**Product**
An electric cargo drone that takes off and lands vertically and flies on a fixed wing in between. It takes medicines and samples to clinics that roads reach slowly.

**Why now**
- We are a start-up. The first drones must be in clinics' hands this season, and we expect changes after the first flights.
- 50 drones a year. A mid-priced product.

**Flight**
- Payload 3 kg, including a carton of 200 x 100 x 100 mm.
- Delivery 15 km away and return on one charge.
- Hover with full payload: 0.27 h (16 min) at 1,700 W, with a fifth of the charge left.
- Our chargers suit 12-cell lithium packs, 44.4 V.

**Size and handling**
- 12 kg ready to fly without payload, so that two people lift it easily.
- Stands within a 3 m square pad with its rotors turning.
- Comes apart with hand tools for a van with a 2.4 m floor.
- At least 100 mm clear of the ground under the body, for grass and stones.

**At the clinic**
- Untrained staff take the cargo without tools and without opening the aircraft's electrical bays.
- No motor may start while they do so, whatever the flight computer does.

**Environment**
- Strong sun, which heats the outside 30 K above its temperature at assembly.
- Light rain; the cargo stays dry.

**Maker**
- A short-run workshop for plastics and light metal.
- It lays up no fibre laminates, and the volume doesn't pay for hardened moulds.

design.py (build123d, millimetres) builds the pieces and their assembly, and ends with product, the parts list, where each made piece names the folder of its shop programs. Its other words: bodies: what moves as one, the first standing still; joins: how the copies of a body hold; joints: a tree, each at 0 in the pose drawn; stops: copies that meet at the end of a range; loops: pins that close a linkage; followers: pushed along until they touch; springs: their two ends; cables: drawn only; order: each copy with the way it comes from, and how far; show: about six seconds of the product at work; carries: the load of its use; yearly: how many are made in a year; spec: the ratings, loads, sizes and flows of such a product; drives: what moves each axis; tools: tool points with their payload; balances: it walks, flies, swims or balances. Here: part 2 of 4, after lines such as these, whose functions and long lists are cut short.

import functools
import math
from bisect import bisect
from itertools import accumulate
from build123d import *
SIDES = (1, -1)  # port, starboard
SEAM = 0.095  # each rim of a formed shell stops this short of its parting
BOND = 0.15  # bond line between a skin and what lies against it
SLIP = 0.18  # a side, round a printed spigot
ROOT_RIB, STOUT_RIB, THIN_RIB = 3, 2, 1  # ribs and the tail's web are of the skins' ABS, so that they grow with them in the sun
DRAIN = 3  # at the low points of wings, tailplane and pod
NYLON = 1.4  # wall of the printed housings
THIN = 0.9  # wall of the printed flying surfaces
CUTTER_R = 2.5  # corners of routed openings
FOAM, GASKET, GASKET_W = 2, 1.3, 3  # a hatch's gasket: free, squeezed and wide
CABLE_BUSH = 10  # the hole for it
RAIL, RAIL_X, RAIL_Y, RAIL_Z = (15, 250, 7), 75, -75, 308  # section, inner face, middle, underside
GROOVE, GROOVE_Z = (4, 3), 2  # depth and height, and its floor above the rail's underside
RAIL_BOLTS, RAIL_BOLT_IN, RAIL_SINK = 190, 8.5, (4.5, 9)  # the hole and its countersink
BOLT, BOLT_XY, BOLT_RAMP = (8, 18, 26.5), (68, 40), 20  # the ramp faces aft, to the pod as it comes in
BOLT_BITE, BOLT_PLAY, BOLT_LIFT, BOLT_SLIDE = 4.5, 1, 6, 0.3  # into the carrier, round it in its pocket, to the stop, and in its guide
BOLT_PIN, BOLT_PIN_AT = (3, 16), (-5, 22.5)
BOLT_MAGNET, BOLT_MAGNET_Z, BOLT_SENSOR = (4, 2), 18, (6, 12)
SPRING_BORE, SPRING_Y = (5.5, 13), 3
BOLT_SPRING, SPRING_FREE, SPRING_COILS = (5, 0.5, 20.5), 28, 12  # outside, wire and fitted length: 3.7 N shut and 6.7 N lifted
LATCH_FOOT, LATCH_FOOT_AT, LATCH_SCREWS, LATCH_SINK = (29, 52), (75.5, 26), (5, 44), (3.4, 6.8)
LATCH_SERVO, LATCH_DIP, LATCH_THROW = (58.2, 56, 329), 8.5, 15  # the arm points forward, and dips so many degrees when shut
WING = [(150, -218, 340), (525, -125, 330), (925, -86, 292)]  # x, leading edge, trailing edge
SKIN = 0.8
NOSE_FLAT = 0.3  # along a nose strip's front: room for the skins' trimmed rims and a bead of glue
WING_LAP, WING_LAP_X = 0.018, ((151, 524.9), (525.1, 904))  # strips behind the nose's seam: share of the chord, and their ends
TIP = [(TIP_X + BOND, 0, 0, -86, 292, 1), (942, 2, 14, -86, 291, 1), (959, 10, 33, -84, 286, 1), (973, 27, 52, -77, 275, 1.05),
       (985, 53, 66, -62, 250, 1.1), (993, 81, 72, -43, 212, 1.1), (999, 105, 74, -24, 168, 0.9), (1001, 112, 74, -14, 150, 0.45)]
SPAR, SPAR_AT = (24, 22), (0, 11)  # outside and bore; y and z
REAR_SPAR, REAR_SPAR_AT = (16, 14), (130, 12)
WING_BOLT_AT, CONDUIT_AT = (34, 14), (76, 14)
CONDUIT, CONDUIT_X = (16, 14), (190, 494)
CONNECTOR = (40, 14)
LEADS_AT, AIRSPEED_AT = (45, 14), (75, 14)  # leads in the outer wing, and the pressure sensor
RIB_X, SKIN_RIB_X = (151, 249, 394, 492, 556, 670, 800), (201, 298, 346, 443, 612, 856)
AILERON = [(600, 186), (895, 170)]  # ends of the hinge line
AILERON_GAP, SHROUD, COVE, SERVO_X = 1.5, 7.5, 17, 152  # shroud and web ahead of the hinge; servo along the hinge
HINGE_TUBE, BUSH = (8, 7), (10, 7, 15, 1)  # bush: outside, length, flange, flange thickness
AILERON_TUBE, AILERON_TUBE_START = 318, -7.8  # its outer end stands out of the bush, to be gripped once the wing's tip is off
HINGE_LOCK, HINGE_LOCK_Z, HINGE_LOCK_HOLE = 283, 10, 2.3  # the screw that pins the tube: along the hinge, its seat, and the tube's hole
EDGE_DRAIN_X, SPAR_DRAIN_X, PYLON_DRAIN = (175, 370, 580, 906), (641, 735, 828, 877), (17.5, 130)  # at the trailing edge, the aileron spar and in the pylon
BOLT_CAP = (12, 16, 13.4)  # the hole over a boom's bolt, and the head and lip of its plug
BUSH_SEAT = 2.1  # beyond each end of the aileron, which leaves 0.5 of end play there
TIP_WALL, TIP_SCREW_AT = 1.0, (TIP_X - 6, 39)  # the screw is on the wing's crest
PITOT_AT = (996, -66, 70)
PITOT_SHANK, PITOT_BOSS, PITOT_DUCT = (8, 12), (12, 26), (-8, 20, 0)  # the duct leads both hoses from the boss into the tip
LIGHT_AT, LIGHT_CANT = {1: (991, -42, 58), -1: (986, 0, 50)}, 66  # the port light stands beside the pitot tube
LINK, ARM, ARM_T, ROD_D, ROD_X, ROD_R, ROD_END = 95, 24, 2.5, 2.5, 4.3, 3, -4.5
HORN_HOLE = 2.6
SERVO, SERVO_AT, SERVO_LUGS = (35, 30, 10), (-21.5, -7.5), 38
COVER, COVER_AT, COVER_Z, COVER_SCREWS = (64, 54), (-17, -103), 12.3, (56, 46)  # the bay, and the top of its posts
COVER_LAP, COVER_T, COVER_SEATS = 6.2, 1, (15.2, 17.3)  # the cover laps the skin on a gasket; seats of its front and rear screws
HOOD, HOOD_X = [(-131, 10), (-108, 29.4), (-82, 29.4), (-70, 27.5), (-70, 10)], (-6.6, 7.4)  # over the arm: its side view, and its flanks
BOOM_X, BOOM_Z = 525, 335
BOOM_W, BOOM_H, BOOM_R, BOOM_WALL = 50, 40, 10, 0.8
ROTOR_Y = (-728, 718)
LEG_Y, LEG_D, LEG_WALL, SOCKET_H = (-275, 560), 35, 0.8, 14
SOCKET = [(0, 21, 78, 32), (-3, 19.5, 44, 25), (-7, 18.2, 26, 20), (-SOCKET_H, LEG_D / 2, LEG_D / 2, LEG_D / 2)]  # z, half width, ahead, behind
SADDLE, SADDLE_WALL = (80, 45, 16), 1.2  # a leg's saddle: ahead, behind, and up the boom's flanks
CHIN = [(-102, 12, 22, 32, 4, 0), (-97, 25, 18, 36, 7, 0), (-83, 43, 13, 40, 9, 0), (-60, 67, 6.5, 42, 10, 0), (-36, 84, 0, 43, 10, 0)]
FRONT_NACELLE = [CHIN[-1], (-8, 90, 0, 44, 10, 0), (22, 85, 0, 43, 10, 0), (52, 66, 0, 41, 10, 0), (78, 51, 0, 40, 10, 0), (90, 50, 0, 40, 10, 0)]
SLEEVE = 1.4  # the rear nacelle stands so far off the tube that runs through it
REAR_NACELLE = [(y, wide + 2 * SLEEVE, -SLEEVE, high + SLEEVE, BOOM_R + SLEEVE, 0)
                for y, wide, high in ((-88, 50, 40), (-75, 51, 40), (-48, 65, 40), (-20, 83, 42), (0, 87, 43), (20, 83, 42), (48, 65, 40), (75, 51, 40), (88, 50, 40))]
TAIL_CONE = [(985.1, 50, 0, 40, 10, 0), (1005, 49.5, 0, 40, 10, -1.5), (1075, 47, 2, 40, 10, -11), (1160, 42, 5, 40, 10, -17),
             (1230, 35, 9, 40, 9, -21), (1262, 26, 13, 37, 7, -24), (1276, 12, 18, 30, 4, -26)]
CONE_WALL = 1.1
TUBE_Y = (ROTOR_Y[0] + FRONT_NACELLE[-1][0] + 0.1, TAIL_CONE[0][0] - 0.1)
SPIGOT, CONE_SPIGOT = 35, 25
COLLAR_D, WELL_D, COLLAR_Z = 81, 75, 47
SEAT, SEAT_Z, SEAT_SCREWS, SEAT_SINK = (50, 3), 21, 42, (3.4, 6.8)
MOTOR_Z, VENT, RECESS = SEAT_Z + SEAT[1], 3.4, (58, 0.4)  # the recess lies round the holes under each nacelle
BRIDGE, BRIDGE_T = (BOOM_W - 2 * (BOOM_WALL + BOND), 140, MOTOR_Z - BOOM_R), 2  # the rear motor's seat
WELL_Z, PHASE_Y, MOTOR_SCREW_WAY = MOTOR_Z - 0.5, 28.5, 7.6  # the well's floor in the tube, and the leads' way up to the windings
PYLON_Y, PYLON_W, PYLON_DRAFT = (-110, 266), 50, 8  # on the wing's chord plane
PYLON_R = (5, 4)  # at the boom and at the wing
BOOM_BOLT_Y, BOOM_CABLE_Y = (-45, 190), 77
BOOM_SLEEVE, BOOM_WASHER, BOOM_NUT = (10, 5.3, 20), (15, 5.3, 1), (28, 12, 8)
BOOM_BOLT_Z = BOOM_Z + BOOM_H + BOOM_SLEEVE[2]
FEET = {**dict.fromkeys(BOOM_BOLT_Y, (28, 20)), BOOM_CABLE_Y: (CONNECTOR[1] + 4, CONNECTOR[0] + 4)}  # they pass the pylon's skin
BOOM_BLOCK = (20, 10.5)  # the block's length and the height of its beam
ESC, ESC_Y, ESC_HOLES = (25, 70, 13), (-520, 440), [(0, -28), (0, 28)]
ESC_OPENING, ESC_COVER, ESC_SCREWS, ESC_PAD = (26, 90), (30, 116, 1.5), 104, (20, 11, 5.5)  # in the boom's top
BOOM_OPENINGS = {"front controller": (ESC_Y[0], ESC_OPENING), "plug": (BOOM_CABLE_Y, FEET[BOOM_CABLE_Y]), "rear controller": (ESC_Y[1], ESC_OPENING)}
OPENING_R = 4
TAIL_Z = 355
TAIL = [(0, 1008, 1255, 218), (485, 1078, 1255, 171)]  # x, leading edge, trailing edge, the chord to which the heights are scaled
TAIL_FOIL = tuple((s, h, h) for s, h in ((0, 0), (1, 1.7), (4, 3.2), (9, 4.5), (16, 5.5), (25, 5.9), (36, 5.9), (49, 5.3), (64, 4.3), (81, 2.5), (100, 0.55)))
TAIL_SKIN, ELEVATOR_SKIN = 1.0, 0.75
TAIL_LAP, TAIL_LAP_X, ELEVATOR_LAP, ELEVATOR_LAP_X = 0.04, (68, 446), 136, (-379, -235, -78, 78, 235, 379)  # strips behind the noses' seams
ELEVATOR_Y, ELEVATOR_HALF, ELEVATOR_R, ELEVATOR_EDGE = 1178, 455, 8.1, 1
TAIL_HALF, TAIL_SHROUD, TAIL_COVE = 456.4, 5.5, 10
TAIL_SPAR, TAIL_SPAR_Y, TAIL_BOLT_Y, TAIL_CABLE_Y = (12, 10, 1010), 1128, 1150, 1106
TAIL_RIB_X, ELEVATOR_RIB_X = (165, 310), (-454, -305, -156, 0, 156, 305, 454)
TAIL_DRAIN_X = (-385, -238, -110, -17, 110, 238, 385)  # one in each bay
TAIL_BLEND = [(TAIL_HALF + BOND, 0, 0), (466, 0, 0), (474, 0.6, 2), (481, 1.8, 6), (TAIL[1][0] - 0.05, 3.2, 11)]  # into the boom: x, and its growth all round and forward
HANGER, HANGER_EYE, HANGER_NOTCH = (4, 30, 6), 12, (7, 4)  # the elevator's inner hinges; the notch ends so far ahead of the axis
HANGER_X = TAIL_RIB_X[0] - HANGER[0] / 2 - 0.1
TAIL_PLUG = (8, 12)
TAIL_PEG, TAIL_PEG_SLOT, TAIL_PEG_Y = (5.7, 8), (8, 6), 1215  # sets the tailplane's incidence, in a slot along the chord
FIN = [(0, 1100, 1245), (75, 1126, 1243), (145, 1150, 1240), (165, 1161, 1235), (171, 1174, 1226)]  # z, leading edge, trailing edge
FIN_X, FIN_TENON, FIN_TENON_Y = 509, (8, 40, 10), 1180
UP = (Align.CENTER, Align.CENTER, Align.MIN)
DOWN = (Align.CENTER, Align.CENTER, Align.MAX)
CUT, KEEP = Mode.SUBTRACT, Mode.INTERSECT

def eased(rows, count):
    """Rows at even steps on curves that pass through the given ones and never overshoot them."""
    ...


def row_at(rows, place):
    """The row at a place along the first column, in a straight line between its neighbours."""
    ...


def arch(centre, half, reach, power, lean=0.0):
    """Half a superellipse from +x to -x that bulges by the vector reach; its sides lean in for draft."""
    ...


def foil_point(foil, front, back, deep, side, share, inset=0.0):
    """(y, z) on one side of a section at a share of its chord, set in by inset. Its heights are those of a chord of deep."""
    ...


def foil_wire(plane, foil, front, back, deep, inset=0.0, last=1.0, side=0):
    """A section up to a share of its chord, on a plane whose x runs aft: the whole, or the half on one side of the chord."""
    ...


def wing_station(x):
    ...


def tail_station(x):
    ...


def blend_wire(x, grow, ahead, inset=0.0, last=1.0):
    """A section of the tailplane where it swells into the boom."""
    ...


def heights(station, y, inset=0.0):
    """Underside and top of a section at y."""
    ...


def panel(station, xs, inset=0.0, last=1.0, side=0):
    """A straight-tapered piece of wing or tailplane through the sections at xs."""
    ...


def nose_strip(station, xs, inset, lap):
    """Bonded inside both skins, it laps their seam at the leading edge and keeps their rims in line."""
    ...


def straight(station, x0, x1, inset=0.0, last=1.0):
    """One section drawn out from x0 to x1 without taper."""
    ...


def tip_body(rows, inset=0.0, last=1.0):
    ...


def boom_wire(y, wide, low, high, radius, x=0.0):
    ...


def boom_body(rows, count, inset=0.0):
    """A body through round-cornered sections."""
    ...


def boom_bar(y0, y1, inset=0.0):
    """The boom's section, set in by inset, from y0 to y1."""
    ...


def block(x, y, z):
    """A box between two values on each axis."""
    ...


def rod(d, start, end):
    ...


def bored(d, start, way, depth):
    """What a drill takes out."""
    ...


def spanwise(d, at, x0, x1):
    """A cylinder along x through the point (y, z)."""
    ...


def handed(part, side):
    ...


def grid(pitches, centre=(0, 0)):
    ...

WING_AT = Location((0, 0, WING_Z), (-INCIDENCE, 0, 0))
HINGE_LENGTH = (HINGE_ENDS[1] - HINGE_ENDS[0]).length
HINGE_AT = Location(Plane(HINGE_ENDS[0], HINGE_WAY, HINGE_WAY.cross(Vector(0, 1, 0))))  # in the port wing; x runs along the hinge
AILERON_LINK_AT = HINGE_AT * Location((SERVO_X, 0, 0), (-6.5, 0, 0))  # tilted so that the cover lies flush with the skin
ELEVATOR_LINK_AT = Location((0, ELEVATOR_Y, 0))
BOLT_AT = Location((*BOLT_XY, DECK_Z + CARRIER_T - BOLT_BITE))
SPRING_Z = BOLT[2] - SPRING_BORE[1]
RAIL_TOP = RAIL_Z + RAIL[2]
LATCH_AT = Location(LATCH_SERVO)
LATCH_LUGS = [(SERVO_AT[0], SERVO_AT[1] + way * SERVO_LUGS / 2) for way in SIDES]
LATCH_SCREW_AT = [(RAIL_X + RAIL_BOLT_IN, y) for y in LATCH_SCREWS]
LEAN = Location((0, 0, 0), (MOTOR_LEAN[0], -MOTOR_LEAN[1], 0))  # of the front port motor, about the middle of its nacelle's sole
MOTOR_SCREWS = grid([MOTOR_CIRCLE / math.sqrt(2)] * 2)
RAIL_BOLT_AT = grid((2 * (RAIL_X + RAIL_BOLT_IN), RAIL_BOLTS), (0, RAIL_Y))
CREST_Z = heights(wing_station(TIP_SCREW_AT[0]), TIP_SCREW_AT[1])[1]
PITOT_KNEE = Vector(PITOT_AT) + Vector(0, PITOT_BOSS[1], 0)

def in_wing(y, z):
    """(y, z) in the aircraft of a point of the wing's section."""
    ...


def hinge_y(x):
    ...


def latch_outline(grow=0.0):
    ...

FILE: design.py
def rail_holes():
    """Hole, countersink and y: two for the rail's bolts, and two for the latch, which only the port rail uses."""
    return [*((*RAIL_SINK, side * RAIL_BOLTS / 2) for side in SIDES), *((*LATCH_SINK, y - RAIL_Y) for y in LATCH_SCREWS)]


def make_pod_rail():
    """Along y, with its grooved face on x = 0."""
    with BuildPart() as rail:
        Box(*RAIL, align=(Align.MIN, Align.CENTER, Align.MIN))
        with Locations((0, 0, GROOVE_Z)):
            Box(GROOVE[0], RAIL[1], GROOVE[1], align=(Align.MIN, Align.CENTER, Align.MIN), mode=CUT)
        for hole, sink, y in rail_holes():
            with Locations(Location((RAIL_BOLT_IN, y, 0), (180, 0, 0))):
                CounterSinkHole(hole / 2, sink / 2, counter_sink_angle=90)
    return rail.part


def bolt_holes():
    """For the spring, the magnet and the pin: diameter, start, way in, depth."""
    return [(SPRING_BORE[0], (0, SPRING_Y, BOLT[2]), (0, 0, -1), SPRING_BORE[1]),
            (BOLT_MAGNET[0] + 0.1, (0, -BOLT[1] / 2, BOLT_MAGNET_Z), (0, 1, 0), BOLT_MAGNET[1] + 0.2),
            (BOLT_PIN[0], (BOLT[0] / 2, *BOLT_PIN_AT), (-1, 0, 0), BOLT[0])]


def make_latch_bolt():
    """The pod lifts it by its ramp, and it drops when the pod is home; its upright front face then holds the pod."""
    thick, wide, high = BOLT
    with BuildPart() as bolt:
        with BuildSketch(Plane.YZ):
            Polygon((-wide / 2, 0), (wide / 2, wide * math.tan(math.radians(BOLT_RAMP))), (wide / 2, high), (-wide / 2, high), align=None)
        extrude(amount=thick / 2, both=True)
        for hole in bolt_holes():
            add(bored(*hole), mode=CUT)
    return bolt.part


def make_bolt_spring():
    outside, wire, fitted = BOLT_SPRING
    return tube(outside, outside - 2 * wire, fitted)


def make_latch_body():
    """Screwed on the port rail, round its rear spacer, so that the bolt has its place from the rail that stops the pod.

    Its foot closes an opening in the belly. A tower guides the bolt, a boss holds the sensor, and a shelf the servo.
    """
    x, y, tip = BOLT_AT.position
    flank, rim, shelf = LATCH_FOOT_AT[0] - LATCH_FOOT[0] / 2, RAIL_TOP + 9, LATCH_SERVO[2] - 9
    front, seat, eye = y - BOLT[1] / 2, tip + SPRING_Z + BOLT_SPRING[2], tip + BOLT_MAGNET_Z
    rear_post, front_post = [tuple((LATCH_AT * Location(spot)).position)[:2] for spot in LATCH_LUGS]
    with BuildPart() as body:
        extrude(Plane.XY.offset(RAIL_TOP) * latch_outline(), amount=rim - RAIL_TOP)
        add(block((flank + NYLON, RAIL_X + 3), (LATCH_SCREWS[0] - 2, front - 3), (RAIL_TOP + NYLON, rim)), mode=CUT)
        add(block((flank, 2 * x - flank), (front - 3, front + BOLT[1] + 3), (rim - 1, seat + NYLON)))
        add(rod(BOLT_SENSOR[0] + 3, (x, front - 11, eye), (x, front, eye)))
        add(block((front_post[0] - 3, flank + 1), (front_post[1] - 4.5, rear_post[1] + 3), (shelf, shelf + 2)))
        for y0, x1 in ((front_post[1] - 4.5, flank + 1), (rear_post[1], flank + 3)):
            add(block((front_post[0], x1), (y0, y0 + 3), (shelf, shelf + 6)))
        add(block((flank, flank + 3), (front + BOLT[1] + 1, rear_post[1] + 3), (shelf, shelf + 6)))
        with Locations(*[(*post, LATCH_SERVO[2] - 1) for post in (front_post, rear_post)]):
            Cylinder(2.8, LATCH_SERVO[2] - 1 - shelf, align=DOWN)
            Cylinder(1.8 / 2, 8, align=DOWN, mode=CUT)
        with Locations(BOLT_AT):
            Box(BOLT[0] + 2 * BOLT_SLIDE, BOLT[1] + 2 * BOLT_SLIDE, BOLT[2] + BOLT_LIFT, align=UP, mode=CUT)
            with Locations((0, SPRING_Y, SPRING_Z)):
                Cylinder(SPRING_BORE[0] / 2, BOLT_SPRING[2], align=UP, mode=CUT)
            with Locations((-BOLT[0] / 2, BOLT_PIN_AT[0], BOLT_PIN_AT[1] - BOLT_PIN[0] / 2)):  # the pin rests at the foot of this slot
                Box(BOLT[0], BOLT_PIN[0] + 1, BOLT_PIN[0] + BOLT_LIFT + 0.5, align=UP, mode=CUT)
        add(rod(BOLT_SENSOR[0] + 0.2, (x, front - 14, eye), (x, front - 1.1, eye)), mode=CUT)
        with Locations((*RAIL_BOLT_AT[0], RAIL_TOP)):
            Cylinder(8.4 / 2, rim - RAIL_TOP, align=UP, mode=CUT)
        with Locations(*[(*spot, RAIL_TOP) for spot in LATCH_SCREW_AT]):
            Cylinder(4 / 2, 4, align=UP, mode=CUT)
            Cylinder(3.2 / 2, 7, align=UP, mode=CUT)
        with Locations((RAIL_X, LATCH_FOOT_AT[1] - 10, RAIL_TOP)):
            Cylinder(DRAIN / 2, NYLON, align=UP, mode=CUT)
    return body.part


# ======== Servo linkage

def servo_tray():
    """A tray with posts for the servo's lugs and for the cover."""
    servo = (SERVO_AT[0], SERVO_AT[1] - LINK)
    with BuildPart() as tray:
        with Locations((*COVER_AT, -SERVO[2] / 2 - 0.2)):
            Box(COVER[0] - 1, COVER[1] - 1, 1.4, align=DOWN)
        with Locations((*servo, 0)):
            Box(SERVO[0] - 8, SERVO[1] - 4, 20, mode=CUT)
        for spots, top in ((grid(COVER_SCREWS, COVER_AT), COVER_Z), ([(servo[0], servo[1] + s * SERVO_LUGS / 2) for s in SIDES], -1)):
            with Locations(*[(*spot, top) for spot in spots]):
                Cylinder(2.8, top + SERVO[2] / 2 + 1, align=DOWN)
                Cylinder(1.8 / 2, 8, align=DOWN, mode=CUT)
    return tray.part


def cover_opening(link):
    """The routed opening over a servo, seen from above."""
    middle = link * Location((*COVER_AT, COVER_Z))
    with BuildSketch() as opening:
        with Locations(Location((middle.position.X, middle.position.Y), math.degrees(math.atan2(Plane(link).x_dir.Y, Plane(link).x_dir.X)))):
            RectangleRounded(COVER[0] + 1.4, COVER[1] + 1.4, CUTTER_R + 1)
    return opening.sketch


def over_skin(station, link, low, high, *grows):
    """In a servo's frame: what lies between two heights over the upper skin, inside its bay's outline grown by the first size and outside that grown by the second."""
    middle = (link * Location((*COVER_AT, COVER_Z))).position.X
    xs = [middle - 60, *[0] * (abs(middle) < 60), middle + 60]
    with BuildSketch() as outline:
        with Locations(COVER_AT):
            for grow, mode in zip(grows, (Mode.ADD, CUT)):
                RectangleRounded(COVER[0] + 2 * grow, COVER[1] + 2 * grow, 3 + grow, mode=mode)
    with BuildPart() as layer:
        extrude(Plane.XY.offset(5) * outline.sketch, amount=40)
        add(panel(station, xs, -high, 0.8).moved(link.inverse()), mode=KEEP)
        add(panel(station, xs, -low, 0.8).moved(link.inverse()), mode=CUT)
    return layer.part


def cover_gasket(station, link):
    return over_skin(station, link, 0, FOAM, 1.5 + GASKET_W, 1.5)


COVER_SCREW_AT = [(x, y, COVER_SEATS[y > COVER_AT[1]]) for x, y in grid(COVER_SCREWS, COVER_AT)]


def servo_cover(station, link):
    """It follows the skin and is screwed down on a gasket. Its hood closes the arm in, but for a slit for the rod, which faces aft."""
    (nose, foot), (brow, top), *_, (end, _) = HOOD
    with BuildPart() as hood:
        with BuildSketch(Plane.YZ.offset(HOOD_X[0])):
            Polygon(*HOOD, align=None)
        extrude(amount=HOOD_X[1] - HOOD_X[0], dir=(1, 0, 0))
        fillet(hood.edges().filter_by(Axis.X).group_by(Axis.Z)[-1], 12)
        add(over_skin(station, link, -6, GASKET + COVER_T / 2, COVER_LAP + 1), mode=CUT)
    with BuildPart() as cover:
        add(over_skin(station, link, 0.3, GASKET + COVER_T, COVER_LAP))
        add(over_skin(station, link, 0, GASKET, COVER_LAP - COVER_T), mode=CUT)
        add(hood.part)
        with BuildSketch(Plane.YZ.offset(HOOD_X[0] + COVER_T)):
            Polygon((nose + 2, foot), (brow + 0.8, top - 1.2), (end - 6.5, top - 2.2), (end - 6.5, foot), align=None)
        extrude(amount=HOOD_X[1] - HOOD_X[0] - 2 * COVER_T, dir=(1, 0, 0), mode=CUT)
        add(block((ROD_X - 1.8, ROD_X + 1.8), (end - 8, end + 2), (foot, ARM + 2)), mode=CUT)
        for x, y, seat in COVER_SCREW_AT:
            add(rod(5.6, (x, y, COVER_Z), (x, y, seat)))
            add(rod(2.4, (x, y, COVER_Z), (x, y, seat + 1)), mode=CUT)
    return cover.part


def make_port_servo_cover():
    return servo_cover(wing_station, AILERON_LINK_AT)


def make_starboard_servo_cover():
    return handed(make_port_servo_cover(), -1)


def make_tail_servo_cover():
    return servo_cover(tail_station, ELEVATOR_LINK_AT)


def make_pushrod():
    """Wire with both ends bent the same way, about its middle."""
    with BuildPart() as pushrod:
        with BuildLine() as path:
            FilletPolyline((ROD_END, -LINK / 2), (ROD_X, -LINK / 2), (ROD_X, LINK / 2), (ROD_END, LINK / 2), radius=ROD_R)
        with BuildSketch(Plane.YZ.offset(ROD_END)):
            with Locations((-LINK / 2, 0)):
                Circle(ROD_D / 2)
        sweep(path=path.line)
    return pushrod.part


def horn(foot, height):
    """A blade that stands on the surface, at height above the hinge, and leans forward over it."""
    with BuildPart() as blade_:
        with BuildSketch(Plane.YZ):
            with Locations((0, ARM)):
                Circle(4)
            Polygon((foot, height), (foot + 26, height - 3), (2.6, ARM + 3), (-3.4, ARM - 2), align=None)
            with Locations((0, ARM)):
                Circle(HORN_HOLE / 2, mode=CUT)
        extrude(amount=ARM_T / 2, both=True)
    return blade_.part


# ======== Wing

def aileron_notch():
    """The routed bay of the port aileron, seen from above."""
    x0, x1 = AILERON[0][0] - AILERON_GAP, AILERON[1][0] + AILERON_GAP
    with BuildSketch() as notch:
        Polygon((x0, hinge_y(x0) - SHROUD), (x1, hinge_y(x1) - SHROUD), (x1, 345), (x0, 345), align=None)
        fillet(notch.vertices(), CUTTER_R)
    return notch.sketch


def bolt_cap_place(y):
    """On the port wing's upper skin, over the boom's bolt at y, with z square to the skin."""
    station = wing_station(BOOM_X)
    crest = [foil_point(*station, 1, share / 200) for share in range(10, 190)]
    _, along, high = row_at([(in_wing(spot.X, spot.Y)[0], spot.X, spot.Y) for spot in crest], y)
    top = lambda dx, dy: heights(wing_station(BOOM_X + dx), along + dy)[1]
    return Location(Plane((BOOM_X, along, high), z_dir=(top(-5, 0) - top(5, 0), top(0, -5) - top(0, 5), 10)))


def wing_holes(side):
    """Holes in the port wing's upper (1) or lower skin, in the wing's frame: diameter, start outside it, way in, depth."""
    if side > 0:
        caps = [Plane(bolt_cap_place(y)).offset(2) for y in BOOM_BOLT_Y]
        return [*((BOLT_CAP[0], tuple(cap.origin), tuple(-cap.z_dir), 9) for cap in caps), (2.4, (*TIP_SCREW_AT, CREST_Z + 3), (0, 0, -1), 8)]
    spots = [*((x, wing_station(x)[2] - 17) for x in EDGE_DRAIN_X), *((x, hinge_y(x) - COVE - 4) for x in SPAR_DRAIN_X)]
    sole = (WING_AT.inverse() * Location((BOOM_X + PYLON_DRAIN[0], PYLON_DRAIN[1], BOOM_Z + BOOM_H))).position
    return [(DRAIN, (x, y, z - 2), (0, 0, 1), 6) for x, y, z in (*((x, y, heights(wing_station(x), y)[0]) for x, y in spots), sole)]


def foot_opening(y):
    """The routed opening in the pylon's sole for a foot of the hardpoint."""
    with BuildSketch() as opening:
        with Locations((BOOM_X, (WING_AT.inverse() * Location((0, y, BOOM_Z + BOOM_H + SKIN / 2))).position.Y)):
            RectangleRounded(FEET[y][0] + 1, FEET[y][1] + 1, CUTTER_R)
    return opening.sketch


def wing_routing(side):
    inner = {"servo opening": cover_opening(AILERON_LINK_AT)} if side > 0 else {f"foot {n}": foot_opening(y) for n, y in enumerate(sorted(FEET), 1)}
    return {**inner, "aileron bay": aileron_notch()}


def pylon(inset=0.0):
    """The seat of the port boom, which the lower skin carries."""
    sole = Plane(WING_AT.inverse() * Location((0, 0, BOOM_Z + BOOM_H + inset)))
    with BuildPart() as seat:
        with BuildSketch():
            with Locations((BOOM_X, sum(PYLON_Y) / 2)):
                RectangleRounded(PYLON_W - 2 * inset, PYLON_Y[1] - PYLON_Y[0] - 2 * inset, 22 - inset)
        extrude(amount=-45, taper=PYLON_DRAFT)
        split(bisect_by=sole, keep=Keep.TOP)
        fillet(seat.faces().filter_by(Axis(sole.origin, sole.z_dir)).edges(), PYLON_R[0] - inset)
    return seat.part


def wing_half(side, xs, inset=0.0):
    """The port wing above (1) or below (-1) its chord plane."""
    with BuildPart() as half:
        add(panel(wing_station, xs, inset, 0.9983 if inset else 1, side))
        if side < 0:
            add(pylon(inset))
            fillet(half.edges(Select.NEW).filter_by(lambda edge: edge.center().Z < -0.1), PYLON_R[1] + inset)
    return half.part


@functools.cache
def wing_skin(side):
    xs = [x for x, *_ in WING]
    with BuildPart() as skin:
        add(wing_half(side, xs))
        add(wing_half(side, xs, SKIN), mode=CUT)
        add(block((0, 1000), (-300, 400), (-SEAM, SEAM)), mode=CUT)
        for outline in wing_routing(side).values():
            extrude(outline, amount=60, both=True, mode=CUT)
        for hole in wing_holes(side):
            add(bored(*hole), mode=CUT)
    return skin.part


def make_port_upper_skin():
    return wing_skin(1)


def make_port_lower_skin():
    return wing_skin(-1)


def make_starboard_upper_skin():
    return handed(wing_skin(1), -1)


def make_starboard_lower_skin():
    return handed(wing_skin(-1), -1)


def make_port_inner_nose_strip():
    return nose_strip(wing_station, WING_LAP_X[0], SKIN + BOND, WING_LAP)


def make_port_outer_nose_strip():
    return nose_strip(wing_station, WING_LAP_X[1], SKIN + BOND, WING_LAP)


def make_starboard_inner_nose_strip():
    return handed(make_port_inner_nose_strip(), -1)


def make_starboard_outer_nose_strip():
    return handed(make_port_outer_nose_strip(), -1)


def rib(station, inset, lap, last, holes, window=None, thick=STOUT_RIB):
    """A flat rib, with x aft and y up, stepped for the nose strip. Between its holes (diameter, place) it is lightened by circles that leave a rim of 5."""
    _, front, back, _ = station
    taken = [(at[0] - d / 2 - 5, at[0] + d / 2 + 5) for d, at in holes + ([(window[0], CONDUIT_AT)] if window else [])]
    lightening, y = [], front + 18
    while y < front + last * (back - front) - 14:
        low, high = heights(station, y, inset)
        r = int(min((high - low) / 2 - 5, y - front - 12, front + last * (back - front) - y - 6, *(max(a - y, y - b) for a, b in taken)))
        if r >= max(4, (high - low) / 4):
            lightening.append((2 * r, (round(y), round((low + high) / 2))))
            taken.append((y - r - 5, y + r + 5))
        y += 1
    with BuildPart() as plate:
        with BuildSketch():
            add(Face(foil_wire(Plane.XY, *station, inset, last)))
            add(Face(foil_wire(Plane.XY, *station, 0, 1.2 * lap)) - Face(foil_wire(Plane((NOSE_FLAT - BOND, 0, 0)), *station, inset + THIN + BOND, 2 * lap)), mode=CUT)
            for d, at in holes + lightening:
                with Locations(at):
                    Circle(d / 2, mode=CUT)
            if window:
                with Locations(CONDUIT_AT):
                    Rectangle(*window, mode=CUT)
        extrude(amount=thick)
    return plate.part


def rib_thickness(x):
    return ROOT_RIB if x == RIB_X[0] else STOUT_RIB if x in RIB_X[3:5] else THIN_RIB


def wing_rib(x):
    """Between root and boom the ribs stand close, as the skins there carry the rotors' torque."""
    thick = rib_thickness(x)
    station, holes, window, last = wing_station(x + thick), [(SPAR[0] + 0.2, SPAR_AT)], None, 0.92
    if x > AILERON[0][0]:
        holes, last = holes + [(12, LEADS_AT)], (hinge_y(x + thick) - COVE - 2.2 - station[1]) / station[3]
    elif x == RIB_X[0]:
        holes, window = holes + [(REAR_SPAR[0] + 0.2, REAR_SPAR_AT), (5.5, WING_BOLT_AT)], (CONNECTOR[0] + 0.2, CONNECTOR[1] + 0.2)
    else:
        holes += [(REAR_SPAR[0] + 0.2, REAR_SPAR_AT), (CONDUIT[0] + 0.2, CONDUIT_AT)]
    return rib(station, SKIN + BOND, WING_LAP, last, holes, window, thick)


def make_wing_rib(number):
    """1 is the root rib, 4 and 5 flank the boom, 6 and 7 end at the aileron spar."""
    return wing_rib(RIB_X[number - 1])


def make_skin_rib(number):
    return wing_rib(SKIN_RIB_X[number - 1])

def make_conduit():
    return tube(*CONDUIT, CONDUIT_X[1] - CONDUIT_X[0])


def make_nut_block():
    """Bonded on the root rib; the wing bolt draws its insert toward the rib."""
    with BuildPart() as nut:
        Cylinder(10, 2, align=UP)
        Cylinder(6, 9, align=UP)
        Cylinder(5.4 / 2, 9, align=UP, mode=CUT)
        with Locations((0, 0, 9)):
            Cylinder(6 / 2, 7, align=DOWN, mode=CUT)
    return nut.part


@functools.cache
def hardpoint():
    """A box that is bonded between the boom ribs and slides on both spars. Its feet stand on the boom: two hold the bolts' sleeves and washers, one the socket."""
    x0, x1 = RIB_X[3] + STOUT_RIB + 0.1, RIB_X[4] - 0.1
    y0, y1, sole, keel = BOOM_BOLT_Y[0] - 14, BOOM_BOLT_Y[1] + 14, BOOM_Z + BOOM_H, BOOM_BOLT_Z + 3
    upright = lambda d, y, z0, z1: rod(d, (BOOM_X, y, z0), (BOOM_X, y, z1)).moved(WING_AT.inverse())
    square = lambda wide, long, y, z0, z1: block((BOOM_X - wide / 2, BOOM_X + wide / 2), (y - long / 2, y + long / 2), (z0, z1)).moved(WING_AT.inverse())
    with BuildPart() as box:
        add(block((x0, x1), (y0, y1), (-30, 60)))
        add(panel(wing_station, (x0 - 1, BOOM_X, x1 + 1), SKIN + 1.6, 0.9) & block((x0 + 1.2, x1 - 1.2), (y0 + 1.2, y1 - 1.2), (-30, 60)), mode=CUT)
        add(block((x0 + 5, x1 - 5), (y0 + 1.2, y1 - 1.2), (12, 60)), mode=CUT)
        for d, at in ((SPAR[0], SPAR_AT), (REAR_SPAR[0], REAR_SPAR_AT)):
            add(spanwise(d + 3.4, at, x0, x1))
        add(block((BOOM_X - 1.2, BOOM_X + 1.2), (y0, 0), (-30, 22)))
        add(block((BOOM_X - 1.2, BOOM_X + 1.2), (REAR_SPAR_AT[0], y1), (-30, 18)))
        for y in BOOM_BOLT_Y:
            add(upright(BOOM_WASHER[0] + 3.6, y, 370, 460))
            add(square(x1 - x0 - 1, 1.6, y, 370, 460))  # takes the boom's roll to the ribs
        add(panel(wing_station, (x0 - 2, BOOM_X, x1 + 2), SKIN + 2 * BOND, 0.9).moved(Location((0, 0, BOND))), mode=KEEP)
        add(square(2, BOOM_BOLT_Y[1] - BOOM_BOLT_Y[0], sum(BOOM_BOLT_Y) / 2, sole + SKIN + BOND, keel - 4))
        for y, size in FEET.items():
            with BuildSketch(Plane(WING_AT.inverse() * Location((BOOM_X, y, sole)))):
                RectangleRounded(*size, CUTTER_R)
            extrude(amount=5 if y in BOOM_BOLT_Y else keel - 3 - sole)
        for y in BOOM_BOLT_Y:
            add(upright(BOOM_WASHER[0] + 4, y, sole + 1, keel))
            add(square(FEET[y][0] - 0.4, 4, y, sole + 1, keel))
        for d, at in ((SPAR[0], SPAR_AT), (REAR_SPAR[0], REAR_SPAR_AT), (CONDUIT[0], CONDUIT_AT)):
            add(spanwise(d + 0.3, at, x0, x1), mode=CUT)
        for y in BOOM_BOLT_Y:
            add(upright(BOOM_SLEEVE[0] + 2 * BOND, y, 360, 470), mode=CUT)
            add(upright(BOOM_WASHER[0] + 0.6, y, BOOM_BOLT_Z, 470), mode=CUT)
        add(square(CONNECTOR[1] + 2 * BOND, CONNECTOR[0] + 2 * BOND, BOOM_CABLE_Y, 360, keel + 6), mode=CUT)
    return box.part


def make_port_hardpoint():
    return hardpoint()


def make_starboard_hardpoint():
    return handed(hardpoint(), -1)


def along_hinge(d, u0, u1):
    return rod(d, (u0, 0, 0), (u1, 0, 0)).moved(HINGE_AT)


def behind_hinge(x0, x1, ahead, aft=None):
    """A prism whose front lies so far ahead of the aileron's hinge; aft, if given, ends it likewise."""
    back = [(x, 400 if aft is None else hinge_y(x) - aft, -30) for x in (x1, x0)]
    return Solid.extrude(Face(Wire.make_polygon([*((x, hinge_y(x) - ahead, -30) for x in (x0, x1)), *back])), (0, 0, 90))


def aileron_section(x, inset):
    """A round nose about the hinge, and the wing's section behind it."""
    station, y = wing_station(x), hinge_y(x)
    start, last = (y + 3 - station[1]) / station[3], 0.975 if inset else 1
    above, below = ([foil_point(*station, way, start + (last - start) * k / 6, inset) for k in range(7)] for way in SIDES)
    low, high = heights(station, y, inset)
    edges = [Edge.make_spline(above, parameters=list(range(7))), Edge.make_line(above[-1], below[-1]), Edge.make_spline(below[::-1], parameters=list(range(7))),
             Edge.make_three_point_arc(below[0], Vector(y - (high - low) / 2 + 0.3, (low + high) / 2), above[0])]
    return Plane.YZ.offset(x) * Wire(edges)


@functools.cache
def aileron():
    x0, x1 = AILERON[0][0], AILERON[1][0]
    walls = [x0, x0 + 75, x0 + SERVO_X, x1 - 70, x1]
    outer = Solid.make_loft([aileron_section(x, 0) for x in (x0, x1)], ruled=True)
    post = lambda d, z0, z1: rod(d, (HINGE_LOCK, 0, z0), (HINGE_LOCK, 0, z1)).moved(HINGE_AT)
    with BuildPart() as flap:
        add(outer)
        add(horn(0, 9).moved(AILERON_LINK_AT))
        for a, b in zip(walls, walls[1:]):
            add(Solid.make_loft([aileron_section(x, THIN) for x in (a + (2 if a == x0 else 0.6), b - (2 if b == x1 else 0.6))], ruled=True), mode=CUT)
        for u0, u1 in ((-0.6, 8), (HINGE_LOCK - 5, HINGE_LENGTH + 0.6)):  # thrust faces
            add(along_hinge(13, u0, u1))
        add(post(7.5, 0, 20) & Solid.make_loft([aileron_section(x, THIN / 2) for x in (x0, x1)], ruled=True))
        add(along_hinge(HINGE_TUBE[0] + 0.2, -5, HINGE_LENGTH + 5), mode=CUT)
        add(post(1.8, 0, 20), mode=CUT)
        add(post(4.8, HINGE_LOCK_Z, 20), mode=CUT)
        add(rod(8, *[(x, hinge_y(x) + 28, 8.5) for x in (x0 - 1, x1 + 1)]), mode=CUT)  # drain and powder holes
    return flap.part


def make_port_aileron():
    return aileron()


def make_starboard_aileron():
    return handed(aileron(), -1)


def make_aileron_tube():
    """The aileron's hinge pin. It is slid in dry from the wing's open end, and the aileron's screw enters its cross hole."""
    with BuildPart() as pin:
        add(tube(*HINGE_TUBE, AILERON_TUBE))
        add(spanwise(HINGE_LOCK_HOLE, (0, HINGE_LOCK - AILERON_TUBE_START), -HINGE_TUBE[0], HINGE_TUBE[0]), mode=CUT)
    return pin.part


@functools.cache
def aileron_spar():
    """Closes the aileron's bay: a web, two end ribs with seats for the bushes, and the servo's tray on two arms."""
    x0, x1 = AILERON[0][0] - 2, AILERON[1][0] + 2
    seats = ((-BUSH_SEAT, -1), (HINGE_LENGTH + BUSH_SEAT, 1))
    with BuildPart() as spar:
        add(behind_hinge(x0 - 1.6, x1 + 1.6, COVE + 1.6))
        add(behind_hinge(x0, x1, COVE), mode=CUT)
        for x in (COVER_AT[0] - COVER[0] / 2 - 0.5, COVER_AT[0] + COVER[0] / 2 - 1):
            add(block((x, x + 1.6), (COVER_AT[1] - COVER[1] / 2, -COVE - 0.8), (-30, -SERVO[2] / 2 + 1)).moved(AILERON_LINK_AT))
        add(panel(wing_station, (x0 - 10, x1 + 10), SKIN + BOND, 0.96), mode=KEEP)
        add(servo_tray().moved(AILERON_LINK_AT))
        for u, way in seats:
            add(along_hinge(BUSH[0] + 6, u, u + way * (BUSH[1] - BUSH[3])))
            add(along_hinge(BUSH[2] + 0.6, u, u - way * 2), mode=CUT)
            add(along_hinge(BUSH[0], u - way, u + way * 8), mode=CUT)
    return spar.part


def make_port_aileron_spar():
    return aileron_spar()


def make_starboard_aileron_spar():
    return handed(aileron_spar(), -1)


def light_place(side):
    """The seat of that side's position light, drawn on the port wing."""
    outward = (math.sin(math.radians(LIGHT_CANT)), 0, -math.cos(math.radians(LIGHT_CANT)))
    return Location(Plane(LIGHT_AT[side], (0, 1, 0), outward)) * Location((0, 0, 8))


def wing_tip(side):
    """The upturned tip. Its spigot closes the wing, its socket slides on the spar's end, and one screw keeps it there."""
    face = TIP[0][0]
    with BuildPart() as tip:
        add(tip_body(slice(None)))
        collar = rod(18, (0, 0, -7), (0, 0, 6)).moved(light_place(side))
        add(tip_body(slice(-1), TIP_WALL, 0.94).cut(block((face - 1, face + 1), (-100, 300), (-30, 60)), collar), mode=CUT)
        add(straight(wing_station(face + 1), face - 12, face + 0.5, SKIN + 0.1, 0.93))
        web = block((face - 14, face + 1), (SPAR_AT[0] - NYLON / 2, SPAR_AT[0] + NYLON / 2), (-30, 60))
        add(straight(wing_station(face + 1), face - 13, face, SKIN + 1.1, 0.88).cut(web), mode=CUT)
        add(spanwise(SPAR[0] + 3.4, SPAR_AT, face - 40, face + 0.5))
        add(spanwise(SPAR[0] + 2 * SLIP, SPAR_AT, face - 41, face - 0.4), mode=CUT)
        with Locations((*TIP_SCREW_AT, CREST_Z - SKIN - 0.13)):
            Cylinder(2.8, 8, align=DOWN)
            Cylinder(1.8 / 2, 8, align=DOWN, mode=CUT)
        add(spanwise(14, LEADS_AT, face - 2, face + 2), mode=CUT)  # leads, hoses and powder
        with Locations(light_place(side)):
            Cylinder(7.5, 7, align=DOWN)
            Cylinder(8.2 / 2, 9, align=DOWN, mode=CUT)
            Cylinder(7.5, 5, align=UP, mode=CUT)
    return tip.part


def make_port_tip():
    """The hoses are drawn out through the boss and pushed on the pitot tube's nipples before its shank is bonded in."""
    knee, duct = PITOT_KNEE, Vector(PITOT_DUCT)
    with BuildPart() as tip:
        add(wing_tip(1))
        add(rod(PITOT_BOSS[0], PITOT_AT, knee + Vector(0, 3, 0)))
        add(rod(PITOT_BOSS[0] - 1, knee - duct * 0.02, knee + duct * 0.7))
        add(rod(PITOT_SHANK[0] + 0.2, PITOT_AT, knee + Vector(0, 1, 0)), mode=CUT)
        add(rod(PITOT_SHANK[0], knee - duct * 0.05, knee + duct), mode=CUT)
    return tip.part


def make_starboard_tip():
    return handed(wing_tip(-1), -1)


# ======== Booms

def boom_holes():
    """Diameter, x, y, and 1 in the top or -1 in the underside."""
    covers = [(3.4, 0, y + way * ESC_SCREWS / 2, 1) for y in ESC_Y for way in SIDES]
    motor = [*((MOTOR_SCREW_WAY, *spot) for spot in MOTOR_SCREWS), *((VENT, 0, way * SEAT_SCREWS / 2) for way in SIDES)]
    return [*((5.5, 0, y, 1) for y in BOOM_BOLT_Y), *covers, *((d, x, ROTOR_Y[1] + y, -1) for d, x, y in motor)]


def make_boom_tube():
    """One length from the front nacelle to the tail cone, with a well for the rear motor."""
    with BuildPart() as boom:
        add(boom_bar(*TUBE_Y))
        add(boom_bar(*TUBE_Y, BOOM_WALL), mode=CUT)
        for d, x, y, way in boom_holes():
            with Locations((x, y, BOOM_H * (way > 0))):
                Cylinder(d / 2, 6, mode=CUT)
        with BuildSketch(Plane.XY.offset(BOOM_H)):
            for y, size in BOOM_OPENINGS.values():
                with Locations((0, y)):
                    RectangleRounded(*size, OPENING_R)
        extrude(amount=-3, mode=CUT)
        with Locations((0, ROTOR_Y[1], WELL_Z)):
            Cylinder(WELL_D / 2, BOOM_H, align=UP, mode=CUT)
    return boom.part


def bridge_openings():
    """For the motor's screws, its shaft and the bush round its leads, and for lightness; the bridge fits either way round."""
    with BuildSketch() as openings:
        Circle(6.5)
        with Locations(*MOTOR_SCREWS):
            Circle(4.5 / 2)
        with GridLocations(0, 2 * PHASE_Y, 1, 2):
            Circle(CABLE_BUSH / 2)
        with GridLocations(0, BRIDGE[1] - 34, 1, 2):
            Circle(11)
    return openings.sketch


def make_motor_bridge():
    """A channel, bonded to both flanks inside the boom: it seats the rear motor and closes the tube's section under the well."""
    wide, long, high = BRIDGE
    with BuildPart() as bridge:
        with BuildSketch(Plane.XZ) as section:
            with Locations((0, MOTOR_Z)):
                Rectangle(wide, high, align=(Align.CENTER, Align.MAX))
            with Locations((0, MOTOR_Z - BRIDGE_T)):
                Rectangle(wide - 2 * BRIDGE_T, high, align=(Align.CENTER, Align.MAX), mode=CUT)
            fillet(section.vertices().group_by(Axis.Y)[-2], BRIDGE_T)
            fillet(section.vertices().group_by(Axis.Y)[-1], 2 * BRIDGE_T)
        extrude(amount=long / 2, both=True)
        extrude(Plane.XY.offset(MOTOR_Z) * bridge_openings(), amount=-BRIDGE_T, mode=CUT)
    return bridge.part


def make_boom_block():
    """A ring that is bonded inside the boom and keeps its section square. Its beam, drawn below, holds the nut against the tube's wall."""
    long, high = BOOM_BLOCK
    section = lambda y, wall, low: Face(boom_wire(y, BOOM_W - 2 * (BOOM_WALL + SLIP + wall), low, BOOM_H - BOOM_WALL - 2 * SLIP - wall, BOOM_R - BOOM_WALL - wall))
    with BuildPart() as ring:
        extrude(section(-long / 2, 0, BOOM_WALL + 0.02), amount=long, dir=(0, 1, 0))
        chamfer([edge for k in (0, -1) for edge in ring.faces().sort_by(Axis.Y)[k].edges()], 0.4)
        extrude(section(-long, 1.2, high), amount=2 * long, dir=(0, 1, 0), mode=CUT)
        Box(BOOM_NUT[0] + 2 * BOND, BOOM_NUT[1] + 2 * BOND, BOOM_WALL + BOOM_NUT[2] + 0.05, align=UP, mode=CUT)
        Cylinder(3, high, align=UP, mode=CUT)
    return ring.part


def make_boom_nut():
    """A bar as wide as the boom's flat, tapped M5."""
    with BuildPart() as nut:
        Box(*BOOM_NUT, align=UP)
        Cylinder(5 / 2, BOOM_NUT[2], align=UP, mode=CUT)
    return nut.part


def make_plug_holder():
    """Bonded under the boom's top wall at z = 0; its rim fills the opening there."""
    wide, long = FEET[BOOM_CABLE_Y]
    with BuildPart() as holder:
        with BuildSketch():
            RectangleRounded(wide + 6, long + 14, OPENING_R)
        extrude(amount=-NYLON)
        with BuildSketch(Plane.XY.offset(BOOM_WALL - 0.1)):
            RectangleRounded(wide - 2 * BOND, long - 2 * BOND, OPENING_R - BOND)
        extrude(amount=-12)
        Box(CONNECTOR[1] + 2 * BOND, CONNECTOR[0] + 2 * BOND, 30, mode=CUT)
    return holder.part


def make_controller_cover():
    """The controller's spreader is screwed to it. Both are bedded in thermal paste, so the heat goes to the boom's wall and the rotor's wash."""
    with BuildPart() as cover:
        with BuildSketch():
            RectangleRounded(*ESC_COVER[:2], 6)
            with GridLocations(0, ESC_SCREWS, 1, 2):
                Circle(3.4 / 2, mode=CUT)
            with Locations(*ESC_HOLES):
                Circle(3.4 / 2, mode=CUT)
        extrude(amount=ESC_COVER[2])
    return cover.part


def make_cover_pad():
    """Bonded under the boom's top wall at z = 0; the screw draws its insert toward the wall."""
    with BuildPart() as pad:
        Box(*ESC_PAD, align=DOWN)
        fillet(pad.edges().filter_by(Axis.Z), 3)
        Cylinder(3.4 / 2, ESC_PAD[2], align=DOWN, mode=CUT)
        with Locations((0, 0, -ESC_PAD[2])):
            Cylinder(4 / 2, 4, align=UP, mode=CUT)
    return pad.part


def spigot(y, way, length, wall):
    """A spigot that points along way from the joint at y, into a section with that wall; it has a lead-in, and reaches 5 back."""
    with BuildPart() as plug:
        add(boom_bar(*sorted((y - way * 5, y + way * length)), wall + SLIP))
        chamfer(plug.faces().sort_by(Axis.Y)[-1 if way > 0 else 0].edges(), 0.5)
        add(boom_bar(*sorted((y - way * 5, y - way * 0.05)), 0.7))
        add(boom_bar(y - length - 1, y + length + 1, wall + SLIP + NYLON), mode=CUT)
    return plug.part


def nacelle(outer, room, sole, lean=Location()):
    """A motor's housing: collar and well above, which lean with the motor; below, a recess for the slots that pass the motor screws and for eight vents, all cut later."""
    with BuildPart() as collar:
        with Locations((0, 0, BOOM_H - 6)):
            Cylinder(COLLAR_D / 2, COLLAR_Z - BOOM_H + 6, align=UP)
        fillet(collar.edges().group_by(Axis.Z)[-1], 2)
    with BuildPart() as housing:
        add(outer)
        add(collar.part.moved(lean))
        add(room, mode=CUT)
        add(rod(WELL_D, (0, 0, SEAT_Z), (0, 0, 2 * COLLAR_Z)).moved(lean), mode=CUT)
        with BuildSketch(Plane.XY.offset(sole + RECESS[1])):
            RectangleRounded(RECESS[0], RECESS[0], 3)
        extrude(amount=-2, mode=CUT)
    return housing.part


def nacelle_holes():
    with BuildSketch(Plane.XY.offset(-4)) as holes:
        with Locations(*[(x, y) for x in (-SEAT_SCREWS / 2, 0, SEAT_SCREWS / 2) for y in (-SEAT_SCREWS / 2, 0, SEAT_SCREWS / 2) if x or y]):
            Circle(VENT / 2)
        with Locations(*MOTOR_SCREWS):
            SlotOverall(11, MOTOR_SCREW_WAY)
    return holes.sketch


@functools.cache
def front_nacelle():
    """The port one. Four leaning posts with ribs to the walls carry the motor's seat; a spigot goes into the boom."""
    posts = grid([SEAT_SCREWS] * 2)
    ribs = [block((x, 3 * x), (y - 1, y + 1), (-5, SEAT_Z - 0.5)).moved(LEAN) for x, y in posts]
    outer = boom_body(CHIN, 8).fuse(boom_body(FRONT_NACELLE, 10))
    room = boom_body(CHIN[1:], 8, NYLON + 0.4).fuse(boom_body(FRONT_NACELLE, 10, NYLON))
    with BuildPart() as housing:
        add(nacelle(outer, room.cut(*ribs), 0, LEAN))
        add(spigot(FRONT_NACELLE[-1][0], 1, SPIGOT, BOOM_WALL))
        for post in posts:
            add(rod(8.4, (*post, -3), (*post, SEAT_Z)).moved(LEAN).split(Plane.XY.offset(1)))
        extrude(nacelle_holes().moved(LEAN), amount=SEAT_Z + 4, mode=CUT)
        with Locations(*[LEAN * Location((*post, SEAT_Z)) for post in posts]):
            Cylinder(4 / 2, 4, align=DOWN, mode=CUT)
    return housing.part


def make_port_front_nacelle():
    return front_nacelle()


def make_starboard_front_nacelle():
    return handed(front_nacelle(), -1)


def make_rear_nacelle():
    """A fairing that is slid over the boom and bonded at both ends; it carries nothing."""
    with BuildPart() as housing:
        add(nacelle(boom_body(REAR_NACELLE, 15), boom_body(REAR_NACELLE, 15, SLEEVE - BOND), -SLEEVE))
        extrude(nacelle_holes(), amount=6, mode=CUT)
    return housing.part


def make_motor_seat():
    with BuildPart() as seat:
        with BuildSketch():
            RectangleRounded(SEAT[0] + 2, SEAT[0] + 2, 5)
            Circle(6.5, mode=CUT)
            with Locations(*MOTOR_SCREWS):
                Circle(4.5 / 2, mode=CUT)
            with PolarLocations(SEAT[0] / 2, 4):
                Circle(9.5, mode=CUT)
        extrude(amount=SEAT[1])
        with Locations(*[(*p, SEAT[1]) for p in grid([SEAT_SCREWS] * 2)]):
            CounterSinkHole(SEAT_SINK[0] / 2, SEAT_SINK[1] / 2, counter_sink_angle=90)
    return seat.part


@functools.cache
def tail_cone():
    """The port boom's end: it bends inward to a root for the tailplane's spar, screw and peg, and has a mortise for the fin between two cross walls."""
    root, z = TAIL[1][0] - BOOM_X, TAIL_Z - BOOM_Z
    across = lambda d, y, x0, x1: spanwise(d, (y, z), x0, x1)
    way_out = rod(12, (FIN_X - BOOM_X, 1100, 16), (FIN_X - BOOM_X, 1250, 16))  # for the powder
    walls = [block((-60, 30), (y - 0.7, y + 0.7), (-5, 45)).cut(way_out) for y in (FIN_TENON_Y + way * (FIN_TENON[1] / 2 + 1) for way in SIDES)]
    with BuildPart() as cone:
        add(boom_body(TAIL_CONE, 16))
        add(Solid.extrude(Face(blend_wire(TAIL[1][0], *TAIL_BLEND[-1][1:])), (14, 0, 0)).moved(Location((-BOOM_X, 0, z))))
        add(boom_body(TAIL_CONE[:-1], 14, CONE_WALL).cut(*walls), mode=CUT)
        add(spigot(TAIL_CONE[0][0], -1, CONE_SPIGOT, BOOM_WALL))
        add(across(TAIL_SPAR[0] + 4, TAIL_SPAR_Y, root + 1, root + 24))
        add(across(12, TAIL_BOLT_Y, root + 1, root + 44.4))
        add(across(TAIL_PLUG[0] + 3, TAIL_CABLE_Y, root + 1, root + TAIL_PLUG[1]))
        add(across(TAIL_PEG_SLOT[0] + 3, TAIL_PEG_Y, root + 1, root + TAIL_PEG[1]))
        add(block((root + 1, root + 46.4), (TAIL_SPAR_Y - 0.8, TAIL_SPAR_Y + 0.8), (z - 8, z + 8)))  # ties the spar's socket to the far wall
        with Locations((FIN_X - BOOM_X, FIN_TENON_Y, BOOM_H - 0.5)):
            Box(FIN_TENON[0] + 3, FIN_TENON[1] + 3, FIN_TENON[2] + 2, align=DOWN)
        with Locations((FIN_X - BOOM_X, FIN_TENON_Y, BOOM_H + 1)):
            Box(FIN_TENON[0] + 0.3, FIN_TENON[1] + 0.3, FIN_TENON[2] + 1.3, align=DOWN, mode=CUT)
        add(across(TAIL_SPAR[0] + 0.3, TAIL_SPAR_Y, root, root + 22), mode=CUT)
        add(across(4.5, TAIL_BOLT_Y, root, root + 60), mode=CUT)
        add(across(8, TAIL_BOLT_Y, root + 24, root + 60), mode=CUT)
        add(across(TAIL_PLUG[0] + 0.2, TAIL_CABLE_Y, root, root + 20), mode=CUT)
        with BuildSketch(Plane.YZ.offset(root)):
            with Locations((TAIL_PEG_Y, z)):
                SlotOverall(*TAIL_PEG_SLOT)
        extrude(amount=TAIL_PEG[1], mode=CUT)
    return cone.part


def make_port_tail_cone():
    return tail_cone()


def make_starboard_tail_cone():
    return handed(tail_cone(), -1)


def make_fin():
    sections = lambda rows, inset, last: [foil_wire(Plane((0, 0, z), (0, 1, 0), (0, 0, 1)), TAIL_FOIL, front, back, back - front, inset, last) for z, front, back in rows]
    rows = eased(FIN, 12)
    with BuildPart() as fin:
        add(Solid.make_loft(sections(rows, 0, 1)))
        add(Solid.make_loft(sections([(z, front + 1, back) for z, front, back in (row_at(rows, 1.5), *rows[1:-1])], THIN, 0.9)), mode=CUT)
        with Locations((0, FIN_TENON_Y, 0)):
            Box(*FIN_TENON, align=DOWN)
            chamfer(fin.edges().group_by(Axis.Z)[0], 0.6)
            Box(FIN_TENON[0] - 3, FIN_TENON[1] - 3, 2 * FIN_TENON[2] + 2, mode=CUT)
    return fin.part


def make_leg_socket():
    """A saddle that is bonded round the boom's underside and flanks, faired into a spigot for the leg."""
    ahead, behind, high = SADDLE
    outline = lambda z, half, front, rear: Wire([arch((0, 0, z), half, (0, -front, 0), 2), arch((0, 0, z), half, (0, rear, 0), 2)])
    with BuildPart() as socket:
        add(boom_bar(-ahead, behind, -BOND - SADDLE_WALL))
        split(bisect_by=Plane.XY.offset(high), keep=Keep.BOTTOM)
        add(Solid.make_loft([outline(*row) for row in eased([(3, *SOCKET[0][1:]), *SOCKET], 9)]))
        add(boom_bar(-ahead - 1, behind + 1, -BOND), mode=CUT)
        with Locations((0, 0, -SOCKET_H)):
            Cylinder(LEG_D / 2 - LEG_WALL - SLIP, 36, align=DOWN)
        chamfer(socket.edges().group_by(Axis.Z)[0], 0.8)
        Cylinder(LEG_D / 2 - 3, 60, align=DOWN, mode=CUT)
    return socket.part


def make_leg():
    return tube(LEG_D, LEG_D - 2 * LEG_WALL, BOOM_Z - SOCKET_H)


# ======== Tailplane

def tail_drains():
    """Where the lower skin is deepest: diameter, start outside it, way in, depth."""
    spots = [(x, foil_point(*tail_station(x), -1, 0.3)) for x in TAIL_DRAIN_X]
    return [(DRAIN, (x, round(spot.X), spot.Y - 2), (0, 0, 1), 6) for x, spot in spots]


def tail_skin(side):
    with BuildPart() as skin:
        add(panel(tail_station, (-TAIL_HALF, 0, TAIL_HALF), side=side))
        add(panel(tail_station, (-TAIL_HALF, 0, TAIL_HALF), TAIL_SKIN, 0.9, side), mode=CUT)
        add(block((-500, 500), (900, ELEVATOR_Y - TAIL_SHROUD), (side * SEAM, side * 30)), mode=KEEP)
        if side > 0:
            extrude(cover_opening(ELEVATOR_LINK_AT), amount=30, mode=CUT)
        for hole in tail_drains() * (side < 0):
            add(bored(*hole), mode=CUT)
    return skin.part


def make_upper_tail_skin():
    return tail_skin(1)


def make_lower_tail_skin():
    return tail_skin(-1)


TAIL_WEB_Y = ELEVATOR_Y - TAIL_COVE - THIN_RIB


def make_tail_rib(number):
    station = tail_station(TAIL_RIB_X[number - 1] + STOUT_RIB)
    last = (TAIL_WEB_Y - station[1]) / (station[2] - station[1])
    return rib(station, TAIL_SKIN + BOND, TAIL_LAP, last, [(TAIL_SPAR[0] + 0.2, (TAIL_SPAR_Y, 0)), (8, (TAIL_CABLE_Y, 0))])


def make_tail_nose_strip():
    return nose_strip(tail_station, TAIL_LAP_X, TAIL_SKIN + BOND, TAIL_LAP)


def make_tail_web():
    """Closes the tailplane ahead of the elevator, and has a mortise for each inner hinge."""
    edge = [(x, heights(tail_station(x), TAIL_WEB_Y + THIN_RIB, TAIL_SKIN + 0.1)[1]) for x in (0, TAIL_HALF / 2, TAIL_HALF - 0.5)]
    with BuildPart() as web:
        with BuildSketch():
            with BuildLine():
                ThreePointArc(*edge)
                Polyline(edge[-1], (edge[-1][0], 0), (0, 0), edge[0])
            make_face()
            mirror(about=Plane.XZ)
            mirror(about=Plane.YZ)
            with GridLocations(2 * HANGER_X, 0, 2, 1):
                Rectangle(HANGER[0] + 0.3, HANGER[2] + 0.3, mode=CUT)
        extrude(amount=THIN_RIB)
    return web.part


def make_servo_rib():
    """The tailplane's middle: two ribs with the elevator servo's tray between them, and the nose strip's middle length."""
    x0, x1 = COVER_AT[0] - COVER[0] / 2 - 3, COVER_AT[0] + COVER[0] / 2 + 3
    with BuildPart() as middle:
        for a, b in ((x0, x0 + 1.6), (x1 - 1.6, x1)):
            add(panel(tail_station, (a, b), TAIL_SKIN + BOND, 0.8) & block((a, b), (900, TAIL_WEB_Y), (-20, 20)))
        add(nose_strip(tail_station, (0.2 - TAIL_LAP_X[0], 0, TAIL_LAP_X[0] - 0.2), TAIL_SKIN + BOND / 2, TAIL_LAP))
        add(servo_tray().moved(ELEVATOR_LINK_AT))
        for y in (COVER_AT[1] - COVER[1] / 2, COVER_AT[1] + COVER[1] / 2 - 3):
            add(block((x0 + 1, x1 - 1), (y, y + 3), (-SERVO[2] / 2 - 3, -SERVO[2] / 2 - 0.5)).moved(ELEVATOR_LINK_AT))
        add(spanwise(TAIL_SPAR[0] + 0.3, (TAIL_SPAR_Y, 0), x0, x1), mode=CUT)
        add(spanwise(8, (TAIL_CABLE_Y + 6, 0), x0, x1), mode=CUT)
    return middle.part


def make_tail_end_rib():
    """Ends the tailplane beside the elevator and blends it into the boom: spigot, seats for the bush and the plug, an insert for the boom's screw, and a peg on a web."""
    x0, x1, rows = TAIL_BLEND[0][0], TAIL_BLEND[-1][0], eased(TAIL_BLEND, 7)
    web = block((x0, x1), (TAIL_PEG_Y - 0.8, TAIL_PEG_Y + 0.8), (-20, 20))
    with BuildPart() as end:
        add(Solid.make_loft([blend_wire(*row) for row in rows]))
        add(Solid.make_loft([blend_wire(max(x, x0 + 1.2) + (x > x1 - 0.1), grow, ahead, 1.2, 0.9) for x, grow, ahead in rows]).cut(web), mode=CUT)
        add(spanwise(TAIL_PEG[0], (TAIL_PEG_Y, 0), x1 - 12, x1 + TAIL_PEG[1]))
        chamfer(end.faces().sort_by(Axis.X)[-1].edges(), 1)
        with BuildPart():
            add(straight(tail_station(x0), x0 - 10, x0 + 0.5, TAIL_SKIN + BOND, 0.8))
            add(block((0, 500), (900, TAIL_WEB_Y - 0.2), (-20, 20)), mode=KEEP)
            add(straight(tail_station(x0), x0 - 11, x0, TAIL_SKIN + BOND + 1, 0.47), mode=CUT)
        for d, y in ((TAIL_PLUG[0] + 2.4, TAIL_CABLE_Y), (TAIL_SPAR[0] + 4, TAIL_SPAR_Y), (11, TAIL_BOLT_Y), (BUSH[0] + 4.4, ELEVATOR_Y)):
            add(spanwise(d, (y, 0), x0 + 0.5, x1 if y < ELEVATOR_Y else x0 + 8))
        add(spanwise(TAIL_SPAR[0] + 0.3, (TAIL_SPAR_Y, 0), x0 - 12, x1), mode=CUT)
        add(spanwise(BUSH[0], (ELEVATOR_Y, 0), x0, x0 + 9), mode=CUT)
        add(spanwise(4.4, (TAIL_BOLT_Y, 0), x1 - 14, x1), mode=CUT)
        add(spanwise(5, (TAIL_BOLT_Y, 0), x1 - 6, x1), mode=CUT)
        add(spanwise(TAIL_PLUG[0] + 0.2, (TAIL_CABLE_Y, 0), x0 - 12, x1), mode=CUT)
    return end.part


ELEVATOR_CHORD = TAIL[0][2] - ELEVATOR_Y
ELEVATOR_SLOPE = math.asin((ELEVATOR_R - ELEVATOR_EDGE) / ELEVATOR_CHORD)


def elevator_section(inset):
    """The upper half about the hinge, with x aft: a round nose and a straight flank."""
    r, end = ELEVATOR_R - inset, ELEVATOR_CHORD - inset
    shoulder = (r * math.sin(ELEVATOR_SLOPE), r * math.cos(ELEVATOR_SLOPE))
    with BuildSketch() as half:
        with BuildLine():
            RadiusArc((-r, 0), shoulder, r)
            Polyline(shoulder, (end, shoulder[1] - (end - shoulder[0]) * math.tan(ELEVATOR_SLOPE)), (end, 0), (-r, 0))
        make_face()
    return half.sketch


def hanger_notch(side):
    """The routed notch in the elevator's nose, seen from above."""
    with BuildSketch() as notch:
        with Locations((side * HANGER_X, -HANGER_NOTCH[1])):
            RectangleRounded(HANGER_NOTCH[0], 12, CUTTER_R, align=(Align.CENTER, Align.MAX))
    return notch.sketch


def make_elevator_skin():
    with BuildPart() as skin:
        with BuildSketch(Plane.YZ):
            add(elevator_section(0))
            add(elevator_section(ELEVATOR_SKIN), mode=CUT)
            Rectangle(200, 2 * SEAM, mode=CUT)
        extrude(amount=ELEVATOR_HALF, both=True)
        for side in SIDES:
            extrude(hanger_notch(side), amount=ELEVATOR_R + 1, mode=CUT)
    return skin.part


def make_elevator_nose_strip():
    with BuildPart() as strip:
        with BuildSketch(Plane.YZ):
            Circle(ELEVATOR_R - ELEVATOR_SKIN - BOND)
            Circle(ELEVATOR_R - ELEVATOR_SKIN - BOND - THIN, mode=CUT)
            with Locations((-HINGE_TUBE[0] / 2 - 0.2, 0)):
                Rectangle(20, 20, align=(Align.MAX, Align.CENTER), mode=KEEP)
        extrude(amount=ELEVATOR_LAP / 2, both=True)
    return strip.part


def make_elevator_hinge():
    """An eye on the elevator's tube. Its tenon goes through the web up to a shoulder, and is bonded to the rib beside it."""
    thick, long, high = HANGER
    with BuildPart() as hinge:
        with BuildSketch(Plane.YZ):
            Circle(HANGER_EYE / 2)
            Rectangle(long, high, align=(Align.MAX, Align.CENTER))
            with Locations((-TAIL_COVE, 0)):
                Rectangle(1.2, high + 3, align=(Align.MIN, Align.CENTER))
            Circle(HINGE_TUBE[0] / 2 + 0.1, mode=CUT)
        extrude(amount=thick / 2, both=True)
        chamfer(hinge.faces().sort_by(Axis.Y)[0].edges(), 0.8)
    return hinge.part

def make_elevator_rib():
    with BuildPart() as plate:
        with BuildSketch():
            add(elevator_section(ELEVATOR_SKIN + BOND))
            mirror(about=Plane.XZ)
            with Locations((ELEVATOR_CHORD - 14, 0)):
                Rectangle(30, 10, align=(Align.MIN, Align.CENTER), mode=CUT)
            Circle(HINGE_TUBE[0] / 2 + 0.1, mode=CUT)
        extrude(amount=STOUT_RIB / 2, both=True)
    return plate.part
